We need a brush cable grommet for raised floors in data centres. It covers the hole where cables come up through a floor tile and keeps the cooling air underneath. Our customers keep adding cables to live racks, so it has to go round cables that are already connected, and open again later without tools, without drilling the tile and without small loose parts that could drop under the floor. There's often only 50 mm of clear floor beside it to work in. Releasing it shouldn't need more than 20 N from a fingertip, but it has to stay shut against a 100 N sideways pull. Plan on 40,000 a year.

Tiles are 600 mm square with cutouts up to 254 x 184 mm, and it should bear on at least 8 mm of tile all round. Keep it within 310 x 235 mm, no more than 35 mm above the tile, and under 0.75 kg. We need a clear opening of at least 185 x 110 mm for bundles and big power plugs. The air below sits at about 25 Pa; with no cables fitted, I want no more than 5% of what the open cutout would leak. Static on the brushes must drain to the tile through less than 10 gigaohms. Someone will step on it, so a 1000 N footstep on a long side mustn't break it, though nobody should stand there. Leave a flat for a 150 x 15 mm label on each long side.

We're an ordinary floor-accessories maker: our own moulding and assembly, some presswork and machining, and regular suppliers for castings, extrusions, rubber, foam, brush strip, turned parts, fasteners and finishing.

# The design

**What the floor asks for**

The largest cutout, 254 x 184 mm, sets the footprint. The worst loads are a 1000 N footstep beside the opening and a 100 N pull that tries to open the grommet. The air load is small: 25 Pa on 0.254 x 0.184 m is 1.2 N. Sealing is therefore about gaps, not strength.

**1. Split it along the long centre line**

A closed ring cannot go round connected cables. A split across the short way would cut every brush in two and leave a slot across the whole opening. I split along the long centre line, so each half carries full-length brushes.

Both halves use the same frame, plate and brush holder, turned round. One half is stuck to the tile and the other slides away. The outline is 279.4 x 209.6 mm, and the opening under the lip is 210 x 130 mm.

**2. Two brush layers from each side**

Brushes from one side only would need about 137 mm of free filament to cross the opening, against 74 mm from both sides. With stiffness falling as length cubed, they would be about six times limper.

One layer is also a poor compromise. Fine filaments sag, and coarse ones hold a gap open beside a thin cable. So there are two:

- The upper layer has 0.25 mm nylon filaments. It measures 79 mm from the spine's back and passes the seam by 2 mm, so opposite tips mesh by 4 mm.
- The lower layer has 0.51 mm filaments, about 17 times as stiff ((0.51/0.25)⁴). It rises at 3° towards the upper layer and stops 11 mm short of the seam. A thin cable near the centre then moves only the fine tips.

**3. An aluminium holder that is also the pillar**

The brush spines need narrow-mouthed channels 225.5 mm long. Moulded into the frame, these would be undercuts along its whole length. An extruded 6063 holder gives them directly.

It is 22 mm high and fills the space between plate and lip, so a foot on the lip presses mostly on metal; only the last 5 mm of the lip overhangs it. Its lower front edge has an 8 mm radius for cables that slant away under the floor. It stays bare, because anodising would insulate the brushes.

**4. A frame open underneath, closed by a plate**

The lip above and the floor below trap the holder. In one piece the mould could not draw, so the frame is open downward and a separate plate closes it.

- The frame is dissipative, flame-retardant PP, with long walls 2.5 mm thick, end walls 2 mm thick and a 3 mm lip.
- The plate is 3.5 mm dissipative, flame-retardant ABS, which takes the foam's adhesive.
- Six blind rivets per half join them. Setting a rivet pulls with roughly 1000 N. On the 4.6 mm blind end alone that would be about 155 MPa on the ABS (6.4 mm² round a 3.6 mm hole). A 7 mm steel washer gives 28 mm² and 35 MPa, below a yield of about 40 MPa. That pull is a guess, so trial rivets must show that the bosses hold; otherwise washers and pockets must grow.

**5. Joining the halves by hand**

Screws need a tool and can fall through the floor. A latch tongue moulded on each identical frame would leave one sticking out of the fixed half, over the cutout where cables are being laid. Separate joiner bars can both live in the removable half. Acetal would suit their tongues, but it burns readily and is hardly sold in flame-retardant grades, so they are flame-retardant PC-ABS.

Each bar lies in a channel inside the end wall. Its tail button snaps into a window near the corner and its nose button into a window of the other half.

- The nose projects 34 mm, which sets the sliding travel.
- The shoulder engages 1.2 mm, or about 1 mm with the bar pushed against its inner wall.
- Release takes about 3.3 N: 3EIδ/L³ with E 2700 MPa, a tongue 11 x 2.5 mm, 37.5 mm long, bent 1.5 mm.
- Passing under the wall bends the tongue about 3.6 mm, a strain of 1.0% (3 x 2.5 x 3.6 / (2 x 37.5²)). PC-ABS takes about 1.5% repeatedly.
- A ledge behind the shoulder keeps the first end released while the second is pressed.

**6. Sealing to the tile and draining static**

Four L-shaped pieces of 3 mm flame-retardant PE foam lie under the plates. They are one shape, turned over for the other hand. The fixed half has adhesive on both foam faces and the loose half only on top.

Such foam insulates, so four buttons of conductive foam, the flame-retardant kind sold for shielding gaskets, pass through it. They are 4 mm thick in seats 0.5 mm deep and stand 0.5 mm proud of the gasket until squeezed. Charge runs from spine to holder, then through the plastics to button and tile.

**Making 40,000 a year**

- **Frame, plate and bar:** injection moulded. The frame's windows open downward through the flange, so the core forms them; only the wall rivet holes need slides. Frame and plate are gated on a seam face, with a recess in the opposite half for the gate stub.
- **Holder:** extruded, sawn, drilled in a jig, and staked once the brushes are in.
- **Gaskets and static buttons:** cut with steel-rule dies.
- **Bought:** four size 4 strip brushes, sixteen 3.2 mm large-flange blind rivets and twelve washers per grommet.

**Order of assembly**

1. Slide both brushes into each holder from its end and stake the channel ends.
2. Put the holder into the upturned frame and set two rivets through the long wall.
3. Fit the plate and washers, then set six rivets from the flange side.
4. Stick on the gaskets and static buttons.
5. Push both bars into the removable half until their tail buttons click.
6. Push the halves together until both nose buttons click.

**Check against the brief**

| Target | Verdict |
|---|---|
| Within 310 x 235 mm | Met: 279.4 x 209.6 mm |
| 35 mm above the tile | Met: 31.5 mm with the static buttons squeezed level with the gasket, 32 mm free |
| Under 0.75 kg | Met by calculation: about 0.68 kg. Frames 148 g at 1.1 g/cm³, plates 102 g and bars 21 g at 1.2, holders 153 g, brushes 236 g, the rest 18 g. A heavier PP of 1.3 g/cm³ would make it 0.71 kg |
| 8 mm bearing | Met only if placed within 1.7 mm of centre: foam reaches 9.7 mm past the largest cutout when centred. Nothing in the model locates it yet, so it needs a template or locating lugs; the static buttons fill the foam's corner holes |
| Opening 185 x 110 mm | Met: 210 x 130 mm |
| Round connected cables, no tools, drilling or small loose parts | Met: split frame, adhesive fixing, bars kept in the removable half |
| 50 mm of working room | Met: 34 mm of travel frees the half, which can then be lifted away |
| 20 N from a fingertip | Met by calculation: about 3.3 N |
| 100 N pull | To be tested: each tongue sees about 20 MPa when both bars share the pull, 40 MPa if it comes at one end, against a yield of about 60. But the pull acts outside the tongue's centreline and bends it inward, towards release, so friction on the square shoulder has to help hold it. Without friction, 50 N could bend it up to about 1.4 mm (50 x 2.05 x 32² / (2 x 2700 x 14.3), which leaves out that the pull also straightens the tongue), so it may slip past the 1.2 mm shoulder; unless friction is shown to hold, the shoulder must be undercut. The adhesive sees 0.02 MPa in shear (100 N on about 4,300 mm²), but peel is to be tested |
| 1000 N footstep | To be tested |
| 5% air leakage | To be tested: open slots are estimated at 160 mm², 0.3% of the cutout, but the brushes also pass air |
| Below 10 gigaohms | To be tested on assembled units |
| Label 150 x 15 mm | Met: a 177 x 17 mm panel on each long lip |

Weak spots still open:

- **Footstep.** Over the largest cutout the holder's foot is about 8 mm inside the tile's edge. Spread along the holder, that is 1000 x 8 / (225.5 x 3.5²/6) = 17 MPa in the plate. A heel concentrates it, and the wall rivet holes and the plate's inside corners may yield. It may mark, and a lasting load is doubtful from an estimated 410 N. The stress under a heel has to be worked out before release, and the plate thickened if it yields.
- **Fixing.** Only foam adhesive holds the fixed half; a hard snag on a cable can peel it. If the peel test fails, it needs a hook under the tile's edge.
- **Loose half.** It rests on its foam with about 3 N of weight, so the foam is hardly squeezed. The static buttons may raise its outer edge by an estimated 0.2 to 0.3 mm. The leakage test has to include that gap; softer buttons would reduce it.
- **Centre of the brush.** Only the fine layer covers the middle 22 mm, and tolerances can cut its 4 mm overlap to about 1 mm. Should too much air pass there, the fine filaments must be longer.

Fire is another: the plastics, filaments and foam lie beside live power cables in the floor's air path, where ordinary grades would feed a fire. All of them are therefore flame-retardant: UL 94 V-0 for the mouldings, HF-1 for the gaskets, and flame-retardant nylon in the brushes. How the finished brushes and static buttons burn is still to be tested, since a rating on a moulded bar doesn't cover loose filaments. Flame retardants can also make plastics more brittle and disturb the additives that drain static, so the footstep, pull and static tests need units made in these grades.

design.py (build123d, millimetres) builds the pieces and their assembly, and ends with product, the parts list, where each made piece names the folder of its shop programs. Its other words: bodies: what moves as one, the first standing still; joins: how the copies of a body hold; joints: a tree, each at 0 in the pose drawn; after: joints that move first; holds_by: the pair that keeps a setting, or hand, or load; flexible: thin and springy; stops: copies that meet at the end of a range; order: each copy with the way it comes from, and how far; show: about six seconds of the product at work; stands: false if it is held, hung or bolted down; mounted: what a wall, door or bench holds; set: formed after fitting; comes_out: pulls right out; limbs: a latch, tab or flap that bends as part of its piece; yearly: how many are made in a year; spec: the ratings, loads, sizes and flows of such a product; tools: tool points with their payload.

FILE: design.py
"""Split surface-mount brush grommet for a raised floor: two like halves, latched by two joiner bars."""
from math import cos, radians, sin, tan
from random import Random

from build123d import *


# Frame half: z = 0 under the flange, the seam on y = 0, the half toward -y
LENGTH, WIDTH, CORNER = 279.4, 209.6, 9
FLANGE, RISE = 5, 20
HOOD_L, HOOD_W, HOOD_CORNER, SLOPE = 252, 182, 6, 5  # the raised part, at its foot
OPENING_L, OPENING_W, OPENING_CORNER = 210, 130, 2
WALL, LIP, BLEND, EDGE = 2.5, 3, 1.3, 0.8
END_WALL = 2  # thinner, since the buttons pass under it
DRAFT, RIB_DRAFT = 1.5, 0.5
PANEL_L, PANEL_W, PANEL_Y, PANEL_DEPTH, PANEL_CORNER = 177, 17, 77, 0.5, 2.5
ARCH_W, ARCH_H, ARCH_REACH, ARCH_DRAFT = 12, 17, 128.7, 3
LATCH_Y, KEEP_Y = 21.5, 75.5  # the windows by the seam and by the corner
FLANGE_RIM, FLANGE_RIB = 2, 1.5  # the flange is cored out inside this rim; ribs place the plate at the seam
ROOM_CORNER, COVE = 3, 0.8  # inside corners
GUIDE_X, GUIDE_T = 113.6, 1.9  # inner wall of the joiner's channel, at its lower edge
GROOVE_Y, GROOVE_W, GROOVE_DEPTH = 73, 2.4, 0.8  # recess for the holder's rib
GATE_X, GATE_W, GATE_DEPTH = 131, 8, 1.8  # frame and plate are each gated on the seam face of their +x end
GATE_ROOM = 0.8  # left round the stub of a gate, which stands 0.5 proud at most
PLAY, SNUG = 0.2, 0.1
TOP = FLANGE + RISE
ROOF = TOP - LIP
LEAN = tan(radians(SLOPE))
ROOM_X = HOOD_L / 2 + FLANGE * LEAN - END_WALL / cos(radians(SLOPE))  # inner faces of the walls on z = 0
ROOM_Y = HOOD_W / 2 + FLANGE * LEAN - WALL / cos(radians(SLOPE))
SEAM = Plane.XZ.rotated((RIB_DRAFT, 0, 0))  # the drafted end face of a half

# Blind rivets: 3.2 x 8 (1/8 in) with the large flange for plastics; set with a long nosepiece of 10, to clear the wall
RIVET_D, RIVET_HEAD, RIVET_RIM, RIVET_CROWN, MANDREL_D = 3.2, 9.5, 0.45, 1.6, 2
GRIP, BULB_D, BULB_L, MANDREL_HEAD = 4.8, 4.6, 2.2, 1.28  # as set
RIVET_HOLE, PLATE_HOLE, FRAME_HOLE = 3.3, 3.6, 4.2  # in metal; with room for the shank to swell; with room for the pitches' scatter
WASHER_D, WASHER_T = 7, 0.5  # the flange rivets' blind ends form on steel
END_RIVET_X, END_RIVET_Y = 132.2, (7.5, 62)
SIDE_RIVET_X, SIDE_RIVET_Y = 82, 97.2
WALL_RIVET_X, WALL_RIVET_Z = 94, 13
FLANGE_RIVETS = [(s * x, -y) for s in (-1, 1) for x, y in [(SIDE_RIVET_X, SIDE_RIVET_Y), *((END_RIVET_X, y) for y in END_RIVET_Y)]]
WALL_RIVETS = [Location((s * WALL_RIVET_X, -HOOD_W / 2 + (WALL_RIVET_Z - FLANGE) * LEAN, WALL_RIVET_Z), (90 - SLOPE, 0, 0)) for s in (-1, 1)]
WALL_HOLES = [Location((place * Pos(0, 0, -WALL / 2)).position, (90, 0, 0)) for place in WALL_RIVETS]  # level, for the mould's slides

# Mounting plate: z = 0 on its top face
PLATE, PLATE_EDGE = 3.5, 1.5
PLATE_OPENING_L, PLATE_OPENING_W, PLATE_CORNER = 214, 158, 8  # leaves a ledge under the holder's foot and its ends
BOSS, POCKET, POCKET_CORNER = 10, 7.6, 1  # square pockets for the washers and the rivets' blind ends

# Strip brushes: spine of trade size 4; y = 0 at the spine's back, the filaments toward +y
BRUSH_L = 225.5
SPINE_W, SPINE_H, SPINE_T, WIRE_D = 4.7, 5.1, 0.76, 1.2
SPINE_CORNER, SPINE_CURL = 1.6, 1.1  # its edges are closed over the filaments
NIP = SPINE_W - 2 * SPINE_CURL
UPPER_H, UPPER_TILT = 79, 1  # the tips pass the seam by 2 and mesh with those opposite
LOWER_H, LOWER_TILT = 66, 3
UPPER_TUFT, LOWER_TUFT = 1, 1.15
TUFT_W, TUFT_GAP = (1, 3), 0.05  # narrowest and widest tuft, and the room between two
SPLAY, FAN = (0.2, 1.3), 0.7  # degrees that the tufts spread from the spine: up and down, and at its ends toward the frame

# Brush holder, in the frame's coordinates
HOLDER_WALL, CHANNEL_Y, CHANNEL_PITCH = 1.3, 77, 6.6
CHANNEL_W, CHANNEL_H = SPINE_W + 0.4, SPINE_H + 0.5  # takes the largest spine of its size
MOUTH_W, MOUTH_L, HOLDER_CORNER = 3.4, 1.3, 0.25
BELLY, RIVET_LAND = 8, 8  # the round that cables run over; width of the thicker band that takes the rivets
STAKE_L = 3  # the staked metal is drawn without the punch's dent
CHANNEL_Z = ROOF - HOLDER_WALL - CHANNEL_W / 2
CHANNELS = [Location((0, -CHANNEL_Y, CHANNEL_Z - i * CHANNEL_PITCH), (tilt, 0, 0)) for i, tilt in enumerate((UPPER_TILT, LOWER_TILT))]

# Joiner bar: x = 0 on its back, y = 0 and z = 0 in its middle; both ends are alike
BAR_WALL, BAR_RIM, BAR_LEAD, BAR_CORNER = 2.5, 3, 2.2, 8
NOSE_L, FACE_TAPER, BACK_TAPER = 30, 1.5, 1  # both sides fall away toward each end, so that a cocked half does not wedge
LAND_L, RELIEF_L, LAND_ANGLE = 14, 98, 6  # the bar bears on three points, which leave a half no play to lift
TONGUE_W, TONGUE_ROOT, TONGUE_TIP, TONGUE_SLOT, TONGUE_CORNER = 11, 11, 56, 1, 1.5
BUTTON_PROUD, BUTTON_PLAY = 0.9, 0.35  # how far it stands out of the end wall, for a fingertip; its play in the window
BAR_AHEAD = 0.2  # its stop sets the bar toward its nose, so that the nose button clicks before the frames butt
CATCH, LEDGE = 1.2, 1.2  # depth of the square shoulder in the window; the step on which the wall keeps it released
OUT_RAMP, IN_RAMP = 35, 32  # degrees; the wall bends the tongue by these as the half is drawn off and pushed on
BUTTON_CORE_Y, BUTTON_CORE = 48.2, (4, 6, 1.5)  # place; length, height and corner
BUTTON_Y = (KEEP_Y + LATCH_Y) / 2
BUTTON_H = PLAY + END_WALL + BUTTON_PROUD
BAR_X, BAR_Y, BAR_Z = GUIDE_X + GUIDE_T + PLAY, LATCH_Y - BUTTON_Y + BAR_AHEAD, ROOF / 2
BAR_H = ROOF - PLAY
BAR_L = 2 * (ROOM_Y - (BAR_H - BAR_CORNER) * LEAN + BAR_Y) - SNUG  # its tail stops on the long wall
BAR_T = ROOM_X - BAR_Z * LEAN - PLAY - BAR_X
BACK_TAPERS = [Plane((0, s * (BAR_L / 2 - NOSE_L), 0), z_dir=(1, -s * BACK_TAPER / NOSE_L, 0)) for s in (-1, 1)]
FACE_TAPERS = [Plane((BAR_T, s * (BAR_L / 2 - NOSE_L), 0), z_dir=(-1, -s * FACE_TAPER / NOSE_L, -LEAN)) for s in (-1, 1)]

# Foam under the plates
FOAM, GASKET_INSET, GASKET_OPENING = 3, 3, (222, 172)
STATIC_D, STATIC_HOLE, STATIC_AT = 9.5, 10, (128.5, -93.5)  # on the tile even at a cutout of 254 x 184
STATIC_T, STATIC_SEAT = 4, 0.5  # free thickness, and its seat in the plate: it stands proud of the gasket and presses on the tile
STATIC_PLACES = [(s * STATIC_AT[0], STATIC_AT[1]) for s in (1, -1)]
INDEX_D, INDEX_AT = 5, (122, -62)


def seam_nicks(height):
    """What breaks the flange's corners at the seam."""
    with BuildPart() as nicks:
        with BuildSketch():
            with GridLocations(LENGTH, 0, 2, 1):
                RegularPolygon(BLEND, 4)
        extrude(amount=height, taper=-DRAFT)
    return nicks.part


def gate_relief(height, taper):
    """A recess in the seam face of the -x end, which takes the gate's stub of the half opposite."""
    with BuildPart() as relief:
        with BuildSketch():
            with Locations((-GATE_X, 0)):
                RectangleRounded(GATE_W + 2 * GATE_ROOM, 2 * GATE_ROOM, GATE_ROOM / 2)
        extrude(amount=height, taper=taper)
    return relief.part


def arch(inset=0):
    """Outline of a window in the end wall, standing on the origin."""
    lean = tan(radians(ARCH_DRAFT))
    radius = (ARCH_W / 2 - ARCH_H * lean) / (1 / cos(radians(ARCH_DRAFT)) - lean) - inset
    with BuildSketch() as outline:
        Trapezoid(ARCH_W - 2 * inset, ARCH_H - inset, 90 - ARCH_DRAFT, align=(Align.CENTER, Align.MIN))
        fillet(outline.vertices().group_by(Axis.Y)[-1], radius - 0.1)
    return outline.sketch


def frame_room():
    """All that is hollow under a frame half, with the four windows, which open downward through the flange."""
    with BuildPart() as room:
        with BuildSketch():
            RectangleRounded(2 * ROOM_X, 2 * ROOM_Y, ROOM_CORNER)
        extrude(amount=ROOF, taper=SLOPE)
        fillet(room.edges().group_by(Axis.Z)[-1], COVE)
        with BuildSketch(Plane.XZ):  # inner walls of the joiners' channels
            with Locations(*[(s * (GUIDE_X + GUIDE_T / 2), 0) for s in (-1, 1)]):
                Trapezoid(GUIDE_T, ROOF, 90 + RIB_DRAFT, align=(Align.CENTER, Align.MIN))
        extrude(amount=WIDTH / 2, both=True, mode=Mode.SUBTRACT)
        with BuildSketch(Plane.XY.offset(ROOF)):
            with Locations((0, -GROOVE_Y)):
                Rectangle(2 * GUIDE_X, GROOVE_W)
        extrude(amount=GROOVE_DEPTH, taper=SLOPE)
        split(bisect_by=SEAM)
        add(gate_relief(GATE_DEPTH + GATE_ROOM, ARCH_DRAFT))
        with BuildSketch():  # the flange's coring
            RectangleRounded(LENGTH - 2 * FLANGE_RIM, WIDTH - 2 * FLANGE_RIM, CORNER - FLANGE_RIM)
            RectangleRounded(HOOD_L, HOOD_W, HOOD_CORNER, mode=Mode.SUBTRACT)
            split(bisect_by=Plane.XZ.offset(END_RIVET_Y[0] - BOSS / 2 - SNUG))
            with Locations((0, -END_RIVET_Y[0] - BOSS / 2 - SNUG)):
                Rectangle(LENGTH, FLANGE_RIB, align=(Align.CENTER, Align.MAX), mode=Mode.SUBTRACT)
        extrude(amount=FLANGE - WALL, taper=DRAFT)
        for side in (-1, 1):  # the windows' outer ends have draft too, since steel shuts on steel there
            with BuildSketch(Plane((side * ARCH_REACH, 0, 0), x_dir=(0, 1, 0), z_dir=(1, 0, side * tan(radians(ARCH_DRAFT))))):
                with Locations((-LATCH_Y, 0), (-KEEP_Y, 0)):
                    add(arch())
            extrude(amount=ARCH_REACH - BAR_X - BAR_T / 2, dir=(-side, 0, 0))
    return room.part


def make_frame_half():
    with BuildPart() as frame:
        with BuildSketch():
            RectangleRounded(LENGTH, WIDTH, CORNER)
        extrude(amount=FLANGE, taper=DRAFT)
        fillet(frame.edges().group_by(Axis.Z)[-1], EDGE)
        with BuildSketch(Plane.XY.offset(FLANGE)):
            RectangleRounded(HOOD_L, HOOD_W, HOOD_CORNER)
        extrude(amount=RISE, taper=SLOPE)
        foot = frame.faces().filter_by(Plane.XY).sort_by(Axis.Z)[1].inner_wires()[0]
        fillet(foot.edges() + frame.edges().group_by(Axis.Z)[-1], BLEND)
        with BuildSketch(Plane.XY.offset(ROOF)):
            RectangleRounded(OPENING_L, OPENING_W, OPENING_CORNER)
        extrude(amount=LIP, taper=-DRAFT, mode=Mode.SUBTRACT)
        fillet(frame.faces().sort_by(Axis.Z)[-1].inner_wires()[0].edges(), BLEND)
        with BuildSketch(Plane.XY.offset(TOP)):  # label panel
            with Locations((0, -PANEL_Y)):
                RectangleRounded(PANEL_L, PANEL_W, PANEL_CORNER)
        extrude(amount=-PANEL_DEPTH, taper=SLOPE, mode=Mode.SUBTRACT)
        split(bisect_by=SEAM)
        add(seam_nicks(FLANGE), mode=Mode.SUBTRACT)
        add(frame_room(), mode=Mode.SUBTRACT)
        with Locations(*[(x, y, FLANGE) for x, y in FLANGE_RIVETS], *WALL_HOLES):
            Hole(FRAME_HOLE / 2, GRIP)
    return frame.part


def plate_pockets():
    with BuildPart() as pockets:
        with BuildSketch(Plane.XY.offset(-PLATE)):
            with Locations(*FLANGE_RIVETS):
                RectangleRounded(POCKET, POCKET, POCKET_CORNER)
        extrude(amount=PLATE + FLANGE - GRIP + WASHER_T, taper=RIB_DRAFT)
        fillet(pockets.edges().group_by(Axis.Z)[-1], PLAY)
        with BuildSketch(Plane.XY.offset(-PLATE)):  # seats of the static buttons
            with Locations(*STATIC_PLACES):
                Circle(STATIC_HOLE / 2)
        extrude(amount=STATIC_SEAT, taper=DRAFT)
    return pockets.part


def make_mounting_plate():
    with BuildPart() as plate:
        with BuildSketch():
            RectangleRounded(LENGTH, WIDTH, CORNER)
            RectangleRounded(PLATE_OPENING_L, PLATE_OPENING_W, PLATE_CORNER, mode=Mode.SUBTRACT)
        extrude(amount=-PLATE, taper=DRAFT)
        fillet(plate.edges().group_by(Axis.Z)[0], PLATE_EDGE)
        split(bisect_by=Plane.XZ.rotated((-RIB_DRAFT, 0, 0)).offset(SNUG))  # set back by the bosses' play, so that the frames butt first
        add(seam_nicks(-PLATE), mode=Mode.SUBTRACT)
        add(gate_relief(-PLATE, -DRAFT), mode=Mode.SUBTRACT)
        with BuildSketch():  # bosses that reach up into the flange and carry the rivets' squeeze
            with Locations(*FLANGE_RIVETS):
                RectangleRounded(BOSS, BOSS, 2 * POCKET_CORNER)
        extrude(amount=FLANGE - WALL, taper=DRAFT)
        add(plate_pockets(), mode=Mode.SUBTRACT)
        with Locations(*FLANGE_RIVETS):
            Hole(PLATE_HOLE / 2)
    return plate.part


def holder_body(inset):
    """Outline of the holder, which stands on the plate and carries the frame's lip, or the outline so far inside it."""
    front, low, high = -CHANNEL_Y + CHANNEL_H + MOUTH_L - inset, inset, ROOF - inset
    back = -ROOM_Y + inset / cos(radians(SLOPE))
    with BuildSketch() as body:
        Polygon((back + low * LEAN, low), (front, low), (front, high), (back + high * LEAN, high), align=None)
        fillet(body.vertices().group_by(Axis.X)[-1].sort_by(Axis.Y)[0], BELLY - inset)
    return body.sketch


def holder_section():
    """Two lipped channels (fine brush, coarse brush) before a chamber for the rivets, over a round belly."""
    with BuildSketch() as chamber:
        add(holder_body(HOLDER_WALL))
        with Locations((-CHANNEL_Y - HOLDER_WALL, CHANNEL_Z - CHANNEL_PITCH - CHANNEL_W / 2 - HOLDER_WALL)):
            Rectangle(ROOF, ROOF, align=Align.MIN, mode=Mode.SUBTRACT)
        with Locations(Location((-ROOM_Y + WALL_RIVET_Z * LEAN, WALL_RIVET_Z), -SLOPE)):
            Rectangle(2 * (GRIP - WALL), RIVET_LAND, mode=Mode.SUBTRACT)
    with BuildSketch() as section:
        add(holder_body(0))
        chamfer(section.vertices().group_by(Axis.X)[1], COVE)
        add(chamber.sketch, mode=Mode.SUBTRACT)
        with Locations((-GROOVE_Y, ROOF)):
            Rectangle(GROOVE_W - 4 * PLAY, 2 * (GROOVE_DEPTH - PLAY))
        with Locations(*[Location((c.position.Y, c.position.Z), c.orientation.X) for c in CHANNELS]):
            Rectangle(CHANNEL_H, CHANNEL_W, align=(Align.MIN, Align.CENTER), mode=Mode.SUBTRACT)
            Rectangle(2 * SPINE_H, MOUTH_W, align=(Align.MIN, Align.CENTER), mode=Mode.SUBTRACT)
        inner, outer = section.edges().filter_by(GeomType.CIRCLE).sort_by(SortBy.RADIUS)  # the belly's arcs need no more rounding
        fillet(section.vertices() - [*outer.vertices(), inner.vertices().sort_by(Axis.Y)[0]], HOLDER_CORNER)
    return section.sketch


def holder_blank():
    with BuildPart() as holder:
        with BuildSketch(Plane.YZ):
            add(holder_section())
        extrude(amount=BRUSH_L / 2, both=True)
        with Locations(*WALL_RIVETS):
            Hole(RIVET_HOLE / 2, GRIP + 1)
    return holder.part


def make_brush_holder():
    """The holder as set: at both ends the walls of the channels are staked down on their spines."""
    with BuildPart() as stake:
        with BuildSketch(Plane.YZ):
            Rectangle(CHANNEL_H + PLAY, CHANNEL_W + PLAY, align=(Align.MIN, Align.CENTER))
            add(fold(0), mode=Mode.SUBTRACT)
            Rectangle(4 * SPINE_H, MOUTH_W, mode=Mode.SUBTRACT)
        extrude(amount=STAKE_L / 2, both=True)
    with BuildPart() as holder:
        add(holder_blank())
        with Locations(*[channel * Pos(s * (BRUSH_L - STAKE_L) / 2, 0, 0) for channel in CHANNELS for s in (-1, 1)]):
            add(stake.part)
    return holder.part


def fold(inset):
    """Outline of a spine, or of the fold of filaments that it holds."""
    with BuildSketch() as section:
        with Locations((SPINE_H / 2, 0)):
            Rectangle(SPINE_H - 2 * inset, SPINE_W - 2 * inset)
        fillet(section.vertices().group_by(Axis.X)[0], SPINE_CORNER - inset)
        fillet(section.vertices().group_by(Axis.X)[-1], SPINE_CURL - inset)
    return section.sketch


def make_spine():
    with BuildPart() as spine:
        with BuildSketch(Plane.YZ):
            add(fold(0))
            add(fold(SPINE_T), mode=Mode.SUBTRACT)
            with Locations((SPINE_H, 0)):
                Rectangle(SPINE_H, NIP, mode=Mode.SUBTRACT)
        extrude(amount=BRUSH_L / 2, both=True)
    return spine.part


def make_core_wire():
    with BuildPart() as wire:
        with Locations((0, SPINE_W / 2, 0)):
            Cylinder(WIRE_D / 2, BRUSH_L, rotation=(0, 90, 0))
    return wire.part


def make_filaments(height, thickness):
    start, root = SPINE_H - 2 * SPINE_T, (NIP - thickness) / 2 - TUFT_GAP
    scatter, tufts = Random(1), []
    for leg in (-1, 1):  # both legs of the fold
        x = -BRUSH_L / 2 + TUFT_GAP
        while (room := BRUSH_L / 2 - TUFT_GAP - x) > TUFT_W[0]:
            width = min(scatter.uniform(*TUFT_W), room)
            section = Wire.make_polygon([(width / 2 * cos(radians(a)), thickness / 2 * sin(radians(a))) for a in range(0, 360, 45)])
            place = Location((x + width / 2, start, leg * root), (leg * scatter.uniform(*SPLAY) - 90, FAN * (2 * x + width) / BRUSH_L, 0))
            tufts.append(place * Solid.extrude(Face(section), (0, 0, height - start)))
            x += width + TUFT_GAP
    with BuildPart() as filaments:
        with BuildSketch(Plane.YZ):  # the fold round the core wire
            add(fold(SPINE_T))
            with Locations((SPINE_W / 2, 0)):
                Circle(WIRE_D / 2, mode=Mode.SUBTRACT)
        extrude(amount=BRUSH_L / 2, both=True)
        add(tufts)
    return filaments.part


def bar_face(depth=0):
    """The joiner's outer face, which leans with the end wall, or a plane so far under it."""
    return Plane((BAR_T - depth, 0, 0), x_dir=(0, 1, 0), z_dir=(1, 0, LEAN))


def bar_room():
    with BuildPart() as room:
        with BuildSketch(Plane.YZ):
            RectangleRounded(BAR_L - 2 * BAR_RIM, BAR_H - PLAY - 2 * BAR_RIM, BAR_CORNER - BAR_RIM)
        extrude(amount=BAR_T, taper=RIB_DRAFT)
        split(bisect_by=bar_face(BAR_WALL), keep=Keep.BOTTOM)
        fillet(room.faces().sort_by(Axis.X)[-1].edges(), COVE)
        with BuildSketch(Plane.YZ):  # the buttons are cored from behind
            with GridLocations(2 * BUTTON_CORE_Y, 0, 2, 1):
                RectangleRounded(*BUTTON_CORE)
        extrude(amount=BAR_T, taper=DRAFT)
    return room.part


def bar_button():
    """From the bar's middle outward: a square shoulder, a ledge and a ramp, which follow the window's arch; the crown; a round lead-in."""
    step, out, lead = PLAY + CATCH, radians(OUT_RAMP), radians(IN_RAMP)
    with BuildSketch(bar_face(FACE_TAPER)) as foot:
        with Locations((BUTTON_Y, -BAR_Z)):
            add(arch(BUTTON_PLAY))
            Rectangle(TONGUE_W, BAR_H, align=Align.MIN)
    with BuildPart() as button:
        extrude(foot.sketch, FACE_TAPER + step, dir=(1, 0, 0))
        extrude(Pos(FACE_TAPER + step, LEDGE, 0) * foot.sketch, (BUTTON_H - step) / sin(out), dir=(sin(out), cos(out), 0))
        with BuildSketch(bar_face(FACE_TAPER)):
            SlotOverall(2 * (TONGUE_TIP - PLAY), TONGUE_W - 2 * PLAY)
        extrude(amount=BAR_T / sin(lead), dir=(sin(lead), -cos(lead), 0), mode=Mode.INTERSECT)
    return button.part


def make_joiner_bar():
    button = bar_button()
    with BuildPart() as bar:
        with BuildSketch(Plane.YZ):
            with Locations((0, -BAR_Z)):
                RectangleRounded(BAR_L, BAR_H, BAR_CORNER, align=(Align.CENTER, Align.MIN))
        extrude(amount=2 * BAR_T, taper=RIB_DRAFT)
        split(bisect_by=bar_face(), keep=Keep.BOTTOM)
        chamfer(bar.faces().filter_by(bar_face()).edges(), BAR_LEAD)
        with BuildSketch(Plane.YZ):  # it stands on its ends
            with Locations((0, -BAR_Z)):
                Trapezoid(RELIEF_L, 2 * PLAY, LAND_ANGLE)
        extrude(amount=BAR_T, taper=-RIB_DRAFT, mode=Mode.SUBTRACT)
        with BuildSketch(Plane.YZ):  # and reaches the roof at the seam, where its rail springs
            with Locations(*[(s * BAR_Y, BAR_H - BAR_Z) for s in (-1, 1)]):
                Trapezoid(LAND_L, 2 * PLAY, LAND_ANGLE)
        extrude(amount=BAR_T / 2, taper=RIB_DRAFT)
        for taper in BACK_TAPERS + FACE_TAPERS:
            split(bisect_by=taper)
        with BuildSketch(Plane.YZ):  # a U-shaped slot frees each tongue
            RectangleRounded(2 * (TONGUE_TIP + TONGUE_SLOT), TONGUE_W + 2 * TONGUE_SLOT, TONGUE_CORNER + TONGUE_SLOT)
            RectangleRounded(2 * TONGUE_TIP, TONGUE_W, TONGUE_CORNER, mode=Mode.SUBTRACT)
            Rectangle(2 * TONGUE_ROOT, BAR_H, mode=Mode.SUBTRACT)
            with GridLocations(2 * TONGUE_ROOT, TONGUE_W + TONGUE_SLOT, 2, 2):
                Circle(TONGUE_SLOT / 2)
        extrude(amount=2 * BAR_T, mode=Mode.SUBTRACT)
        add(button)
        mirror(button, about=Plane.XZ)
        add(bar_room(), mode=Mode.SUBTRACT)
    return bar.part

def make_gasket():
    with BuildPart() as gasket:
        with BuildSketch():
            RectangleRounded(LENGTH - 2 * GASKET_INSET, WIDTH - 2 * GASKET_INSET, CORNER - GASKET_INSET)
            RectangleRounded(*GASKET_OPENING, OPENING_CORNER, mode=Mode.SUBTRACT)
            Rectangle(LENGTH, WIDTH, align=(Align.MIN, Align.MAX), mode=Mode.INTERSECT)
            with Locations(STATIC_AT):
                Circle(STATIC_HOLE / 2, mode=Mode.SUBTRACT)
            with Locations(INDEX_AT):
                Circle(INDEX_D / 2, mode=Mode.SUBTRACT)
        extrude(amount=FOAM)
    return gasket.part


def make_static_button():
    with BuildPart() as button:
        with BuildSketch():
            Circle(STATIC_D / 2)
        extrude(amount=STATIC_T)
    return button.part

def make_rivet_body():
    bore, head, shank = MANDREL_D / 2, RIVET_HEAD / 2, RIVET_D / 2
    with BuildPart() as body:
        with BuildSketch(Plane.XZ):
            with BuildLine():
                Polyline((head, RIVET_RIM), (head, 0), (shank, 0), (shank, -GRIP), (BULB_D / 2, -GRIP))
                RadiusArc((BULB_D / 2, -GRIP), (shank, -GRIP - BULB_L), RIVET_D)
                Polyline((shank, -GRIP - BULB_L), (bore, -GRIP - BULB_L), (bore, RIVET_CROWN))
                RadiusArc((bore, RIVET_CROWN), (head, RIVET_RIM), RIVET_HEAD)
            make_face()
        revolve(axis=Axis.Z)
    return body.part


def make_rivet_mandrel():
    with BuildPart() as mandrel:
        Cylinder(MANDREL_D / 2, GRIP + BULB_L, align=(Align.CENTER, Align.CENTER, Align.MAX))  # broken off under the head
        with Locations((0, 0, -GRIP - BULB_L - MANDREL_HEAD / 2)):
            Cylinder(0.46 * RIVET_D, MANDREL_HEAD)
        fillet(mandrel.edges().group_by(Axis.Z)[0], EDGE)
    return mandrel.part


def make_rivet_washer():
    with BuildPart() as washer:
        with BuildSketch():
            Circle(WASHER_D / 2)
            Circle(RIVET_HOLE / 2, mode=Mode.SUBTRACT)
        extrude(amount=WASHER_T)
    return washer.part


DECK = FOAM + PLATE
HALVES = [Location((0, 0, DECK), (0, 0, turn)) for turn in (0, 180)]  # the removable half, the fixed half
RIVETS = [*(Location((x, y, FLANGE)) for x, y in FLANGE_RIVETS), *WALL_RIVETS]
GASKETS = [Location((0, 0, -DECK)), Location((0, 0, -PLATE), (0, 180, 0))]  # one shape, turned over
BARS = [Location((s * BAR_X, BAR_Y, DECK + BAR_Z), (0, 0, 90 - 90 * s)) for s in (1, -1)]

if __name__ == "__main__":
    frame, plate, holder, bar = make_frame_half(), make_mounting_plate(), make_brush_holder(), make_joiner_bar()
    spine, wire, gasket, button = make_spine(), make_core_wire(), make_gasket(), make_static_button()
    upper, lower = make_filaments(UPPER_H, UPPER_TUFT), make_filaments(LOWER_H, LOWER_TUFT)
    rivet, mandrel, washer = make_rivet_body(), make_rivet_mandrel(), make_rivet_washer()
    assembly = Compound(children=[
        *[half * frame for half in HALVES],  # Frame half
        *[half * plate for half in HALVES],  # Mounting plate
        *[half * holder for half in HALVES],  # Brush holder
        *[half * CHANNELS[0] * spine for half in HALVES],  # Upper spine
        *[half * CHANNELS[0] * wire for half in HALVES],  # Upper core wire
        *[half * CHANNELS[0] * upper for half in HALVES],  # Upper filaments
        *[half * CHANNELS[1] * spine for half in HALVES],  # Lower spine
        *[half * CHANNELS[1] * wire for half in HALVES],  # Lower core wire
        *[half * CHANNELS[1] * lower for half in HALVES],  # Lower filaments
        *[half * place * rivet for half in HALVES for place in RIVETS],  # Rivet body
        *[half * place * mandrel for half in HALVES for place in RIVETS],  # Rivet mandrel
        *[half * Location((x, y, FLANGE - GRIP)) * washer for half in HALVES for x, y in FLANGE_RIVETS],  # Rivet washer
        *[place * bar for place in BARS],  # Joiner bar
        *[HALVES[0] * place * gasket for place in GASKETS],  # Loose gasket
        *[HALVES[1] * place * gasket for place in GASKETS],  # Fixed gasket
        *[half * Location((x, y, -DECK)) * button for half in HALVES for x, y in STATIC_PLACES],  # Static button
    ])

RIVET = "blind rivet 3.2 x 8, large flange 9.5, aluminium, black, grip 3.5 to 5"
UPPER = f"strip brush size 4, {BRUSH_L} x {UPPER_H}, flame-retardant dissipative nylon 6 filaments of 0.25"
LOWER = f"strip brush size 4, {BRUSH_L} x {LOWER_H}, flame-retardant dissipative nylon 6 filaments of 0.51"
LAYERS = ("Lower", "Upper")
UNLATCH, PRESS = 2.5, 5.5  # degrees that a tongue bends: by a fingertip, to free its shoulder; by its ramps, to pass under the wall
TRAVEL = 70  # how far the half is drawn back for recabling
UNLATCHED, PRESSED, SPRUNG = ({"right button": angle, "left button": angle} for angle in (UNLATCH, PRESS, 0))


def brush(layer, n):
    return [f"{layer} {part}-{n}" for part in ("spine", "core wire", "filaments")]


def rivets(n, places):
    return [f"Rivet {part}-{(n - 1) * len(RIVETS) + i + 1}" for i in places for part in ("body", "mandrel")]


def washers(n):
    return [f"Rivet washer-{(n - 1) * len(FLANGE_RIVETS) + i + 1}" for i in range(len(FLANGE_RIVETS))]


def foam(n):
    return [(f"{('Loose', 'Fixed')[n - 1]} gasket-{i}", f"Static button-{2 * n - 2 + i}") for i in (1, 2)]


def half_steps(n):
    """Order of assembly of half n."""
    out, count = (-1, 1)[n - 1], len(FLANGE_RIVETS)
    return [
        {"group": f"brushes {n}", "steps": [
            {"put": [f"Brush holder-{n}"]},
            *({"put": brush(layer, n), "from": [1, 0, 0], "travel": BRUSH_L + 5} for layer in LAYERS)]},
        {"put": [f"Frame half-{n}"]},
        {"put": [f"@brushes {n}"], "from": [0, 0, -1], "travel": 30},
        {"put": rivets(n, range(count, len(RIVETS))), "from": [0, out, LEAN], "travel": 25},
        {"put": [f"Mounting plate-{n}"], "from": [0, 0, -1], "travel": 15},
        {"put": washers(n), "from": [0, 0, -1], "travel": 10},
        {"put": rivets(n, range(count)), "from": [0, 0, 1], "travel": 35},
        *({"put": [copy], "from": [0, 0, -1], "travel": 10} for pair in foam(n) for copy in pair)]  # the installer fits the foam


def tongue(name, n, way):
    """The tongue at the nose of bar n, which points along way in the bar's own y."""
    ends, half = sorted((way * TONGUE_ROOT, way * (TONGUE_TIP + PLAY))), TONGUE_W / 2 + PLAY
    root = BARS[n - 1] * Location((BAR_T - BAR_WALL / 2, way * TONGUE_ROOT, 0))
    return {"name": name, "of": f"Joiner bar-{n}", "box": [[0, ends[0], -half], [2 * BAR_T, ends[1], half]],
            "at": root.position, "axis": [-LEAN, 0, way], "range": [0, PRESS]}


product = {
    "name": "Split brush grommet for a raised floor",
    "yearly": 40000,
    "pieces": {
        "Frame half": {"folder": "frame_half", "material": "PP", "finish": "#45474d plastic"},  # a static-dissipative, flame-retardant compound, UL 94 V-0
        "Mounting plate": {"folder": "mounting_plate", "material": "ABS", "finish": "#45474d plastic"},  # a dissipative, flame-retardant compound, UL 94 V-0, that takes the foam's adhesive
        "Brush holder": {"folder": "brush_holder", "material": "aluminium 6063-T6", "finish": "aluminium", "set": True},
        "Joiner bar": {"folder": "joiner_bar", "material": "PC-ABS", "finish": "#2c2d31 plastic"},  # flame-retardant, UL 94 V-0
        "Loose gasket": {"folder": "gasket", "material": "foam", "finish": "black foam"},  # flame-retardant PE foam, UL 94 HF-1, adhesive on top; the half's weight lays it on the tile and the bars keep it there
        "Fixed gasket": {"folder": "gasket", "material": "foam", "finish": "black foam"},  # flame-retardant PE foam, UL 94 HF-1, adhesive on both faces
        "Static button": {"folder": "static_button", "material": "foam", "finish": "black foam"},  # flame-retardant conductive foam, as for shielding gaskets, conductive adhesive on top
        "Upper spine": {"bought": UPPER, "material": "galvanised steel DX51D", "finish": "zinc steel", "grams": 17},
        "Upper core wire": {"bought": UPPER, "material": "mild steel S235", "finish": "zinc steel", "grams": 2},
        "Upper filaments": {"bought": UPPER, "material": "PA6", "finish": "#303135 plastic", "grams": 39, "flexible": True},  # they part round cables, with no joint
        "Lower spine": {"bought": LOWER, "material": "galvanised steel DX51D", "finish": "zinc steel", "grams": 17},
        "Lower core wire": {"bought": LOWER, "material": "mild steel S235", "finish": "zinc steel", "grams": 2},
        "Lower filaments": {"bought": LOWER, "material": "PA6", "finish": "#1c1c1f plastic", "grams": 41, "flexible": True},
        "Rivet body": {"bought": RIVET, "material": "aluminium AlMg3.5", "finish": "#35363b paint", "grams": 0.3, "set": True},
        "Rivet mandrel": {"bought": RIVET, "material": "mild steel", "finish": "blackened steel", "grams": 0.22, "set": True},
        "Rivet washer": {"bought": f"rivet backing washer {RIVET_HOLE} x {WASHER_D} x {WASHER_T}", "material": "mild steel", "finish": "zinc steel", "grams": 0.12},
    },
    "bodies": {
        "fixed half": ["Frame half-2"],
        "removable half": ["Frame half-1", "Mounting plate-1", "Brush holder-1", "Joiner bar-1", "Joiner bar-2", *brush("Upper", 1),
                           *brush("Lower", 1), *rivets(1, range(len(RIVETS))), *washers(1), *(copy for pair in foam(1) for copy in pair)],
    },
    "joins": [
        *([f"Brush holder-{n}", f"{layer} spine-{n}", "stake"] for layer in LAYERS for n in (1, 2)),  # at both ends of the channel
        *([f"{layer} {part}-{n}", f"{layer} filaments-{n}", "crimp"] for layer in LAYERS for part in ("spine", "core wire") for n in (1, 2)),  # as bought
        *([*rivets(n, [i]), "crimp"] for n in (1, 2) for i in range(len(RIVETS))),  # the body, as set, keeps the mandrel's stub
        *([f"Joiner bar-{n}", "Frame half-1", "snap"] for n in (1, 2)),  # the tail's button, in the corner window
        *([copy, f"Mounting plate-{n}", "glue"] for n in (1, 2) for pair in foam(n) for copy in pair),
    ],
    "limbs": [tongue("right button", 1, 1), tongue("left button", 2, -1)],
    "joints": [{"name": "split", "type": "slide", "on": "fixed half", "moves": "removable half", "at": [0, 0, DECK + BAR_Z], "axis": [0, -1, 0],
                "range": [0, TRAVEL], "comes_out": True, "after": PRESSED, "holds_by": ["Joiner bar-1", "Frame half-2"]}],  # both bars hold
    "stops": [{"joint": "split", "at": 0, "between": ["Frame half-1", "Frame half-2"]}],
    "order": [
        {"group": "removable", "steps": [*half_steps(1), {"put": ["Joiner bar-1", "Joiner bar-2"], "from": [0, 1, 0], "travel": 95}]},
        *half_steps(2),
        {"put": ["@removable"], "from": [0, -1, 0], "travel": 40},
    ],
    "show": [
        {"move": UNLATCHED, "seconds": 0.5},
        {"move": {"split": LEDGE}, "seconds": 0.3},
        {"move": {"split": 3 * LEDGE, **PRESSED}, "seconds": 0.3},
        {"move": {"split": TRAVEL}, "seconds": 1.4},
        {"move": SPRUNG, "seconds": 0.5},
        {"move": {"split": BAR_Y + BAR_L / 2}, "seconds": 1.2},
        {"move": {"split": TONGUE_TIP + BAR_Y, **PRESSED}, "seconds": 0.4},
        {"move": {"split": 0}, "seconds": 1.1},
        {"move": SPRUNG, "seconds": 0.3},
    ],
    "stands": False,
    "mounted": ["Fixed gasket-1", "Fixed gasket-2"],
    "spec": {
        "size": [LENGTH, WIDTH, DECK + TOP], "grams": 680, "watts": 0,
        "loads": [{"joint": "split", "newtons": 100},
                  {"on": "Frame half-2", "newtons": 1000, "way": [0, 0, -1], "at": [0, PANEL_Y, DECK + TOP]}],  # a footstep on a long lip
        "swap": {"pull": [0, -1, 0], "grip": "Frame half-1", "release": "right button", "tools": False},  # then the left one; each stays released on its ledge
    },
}
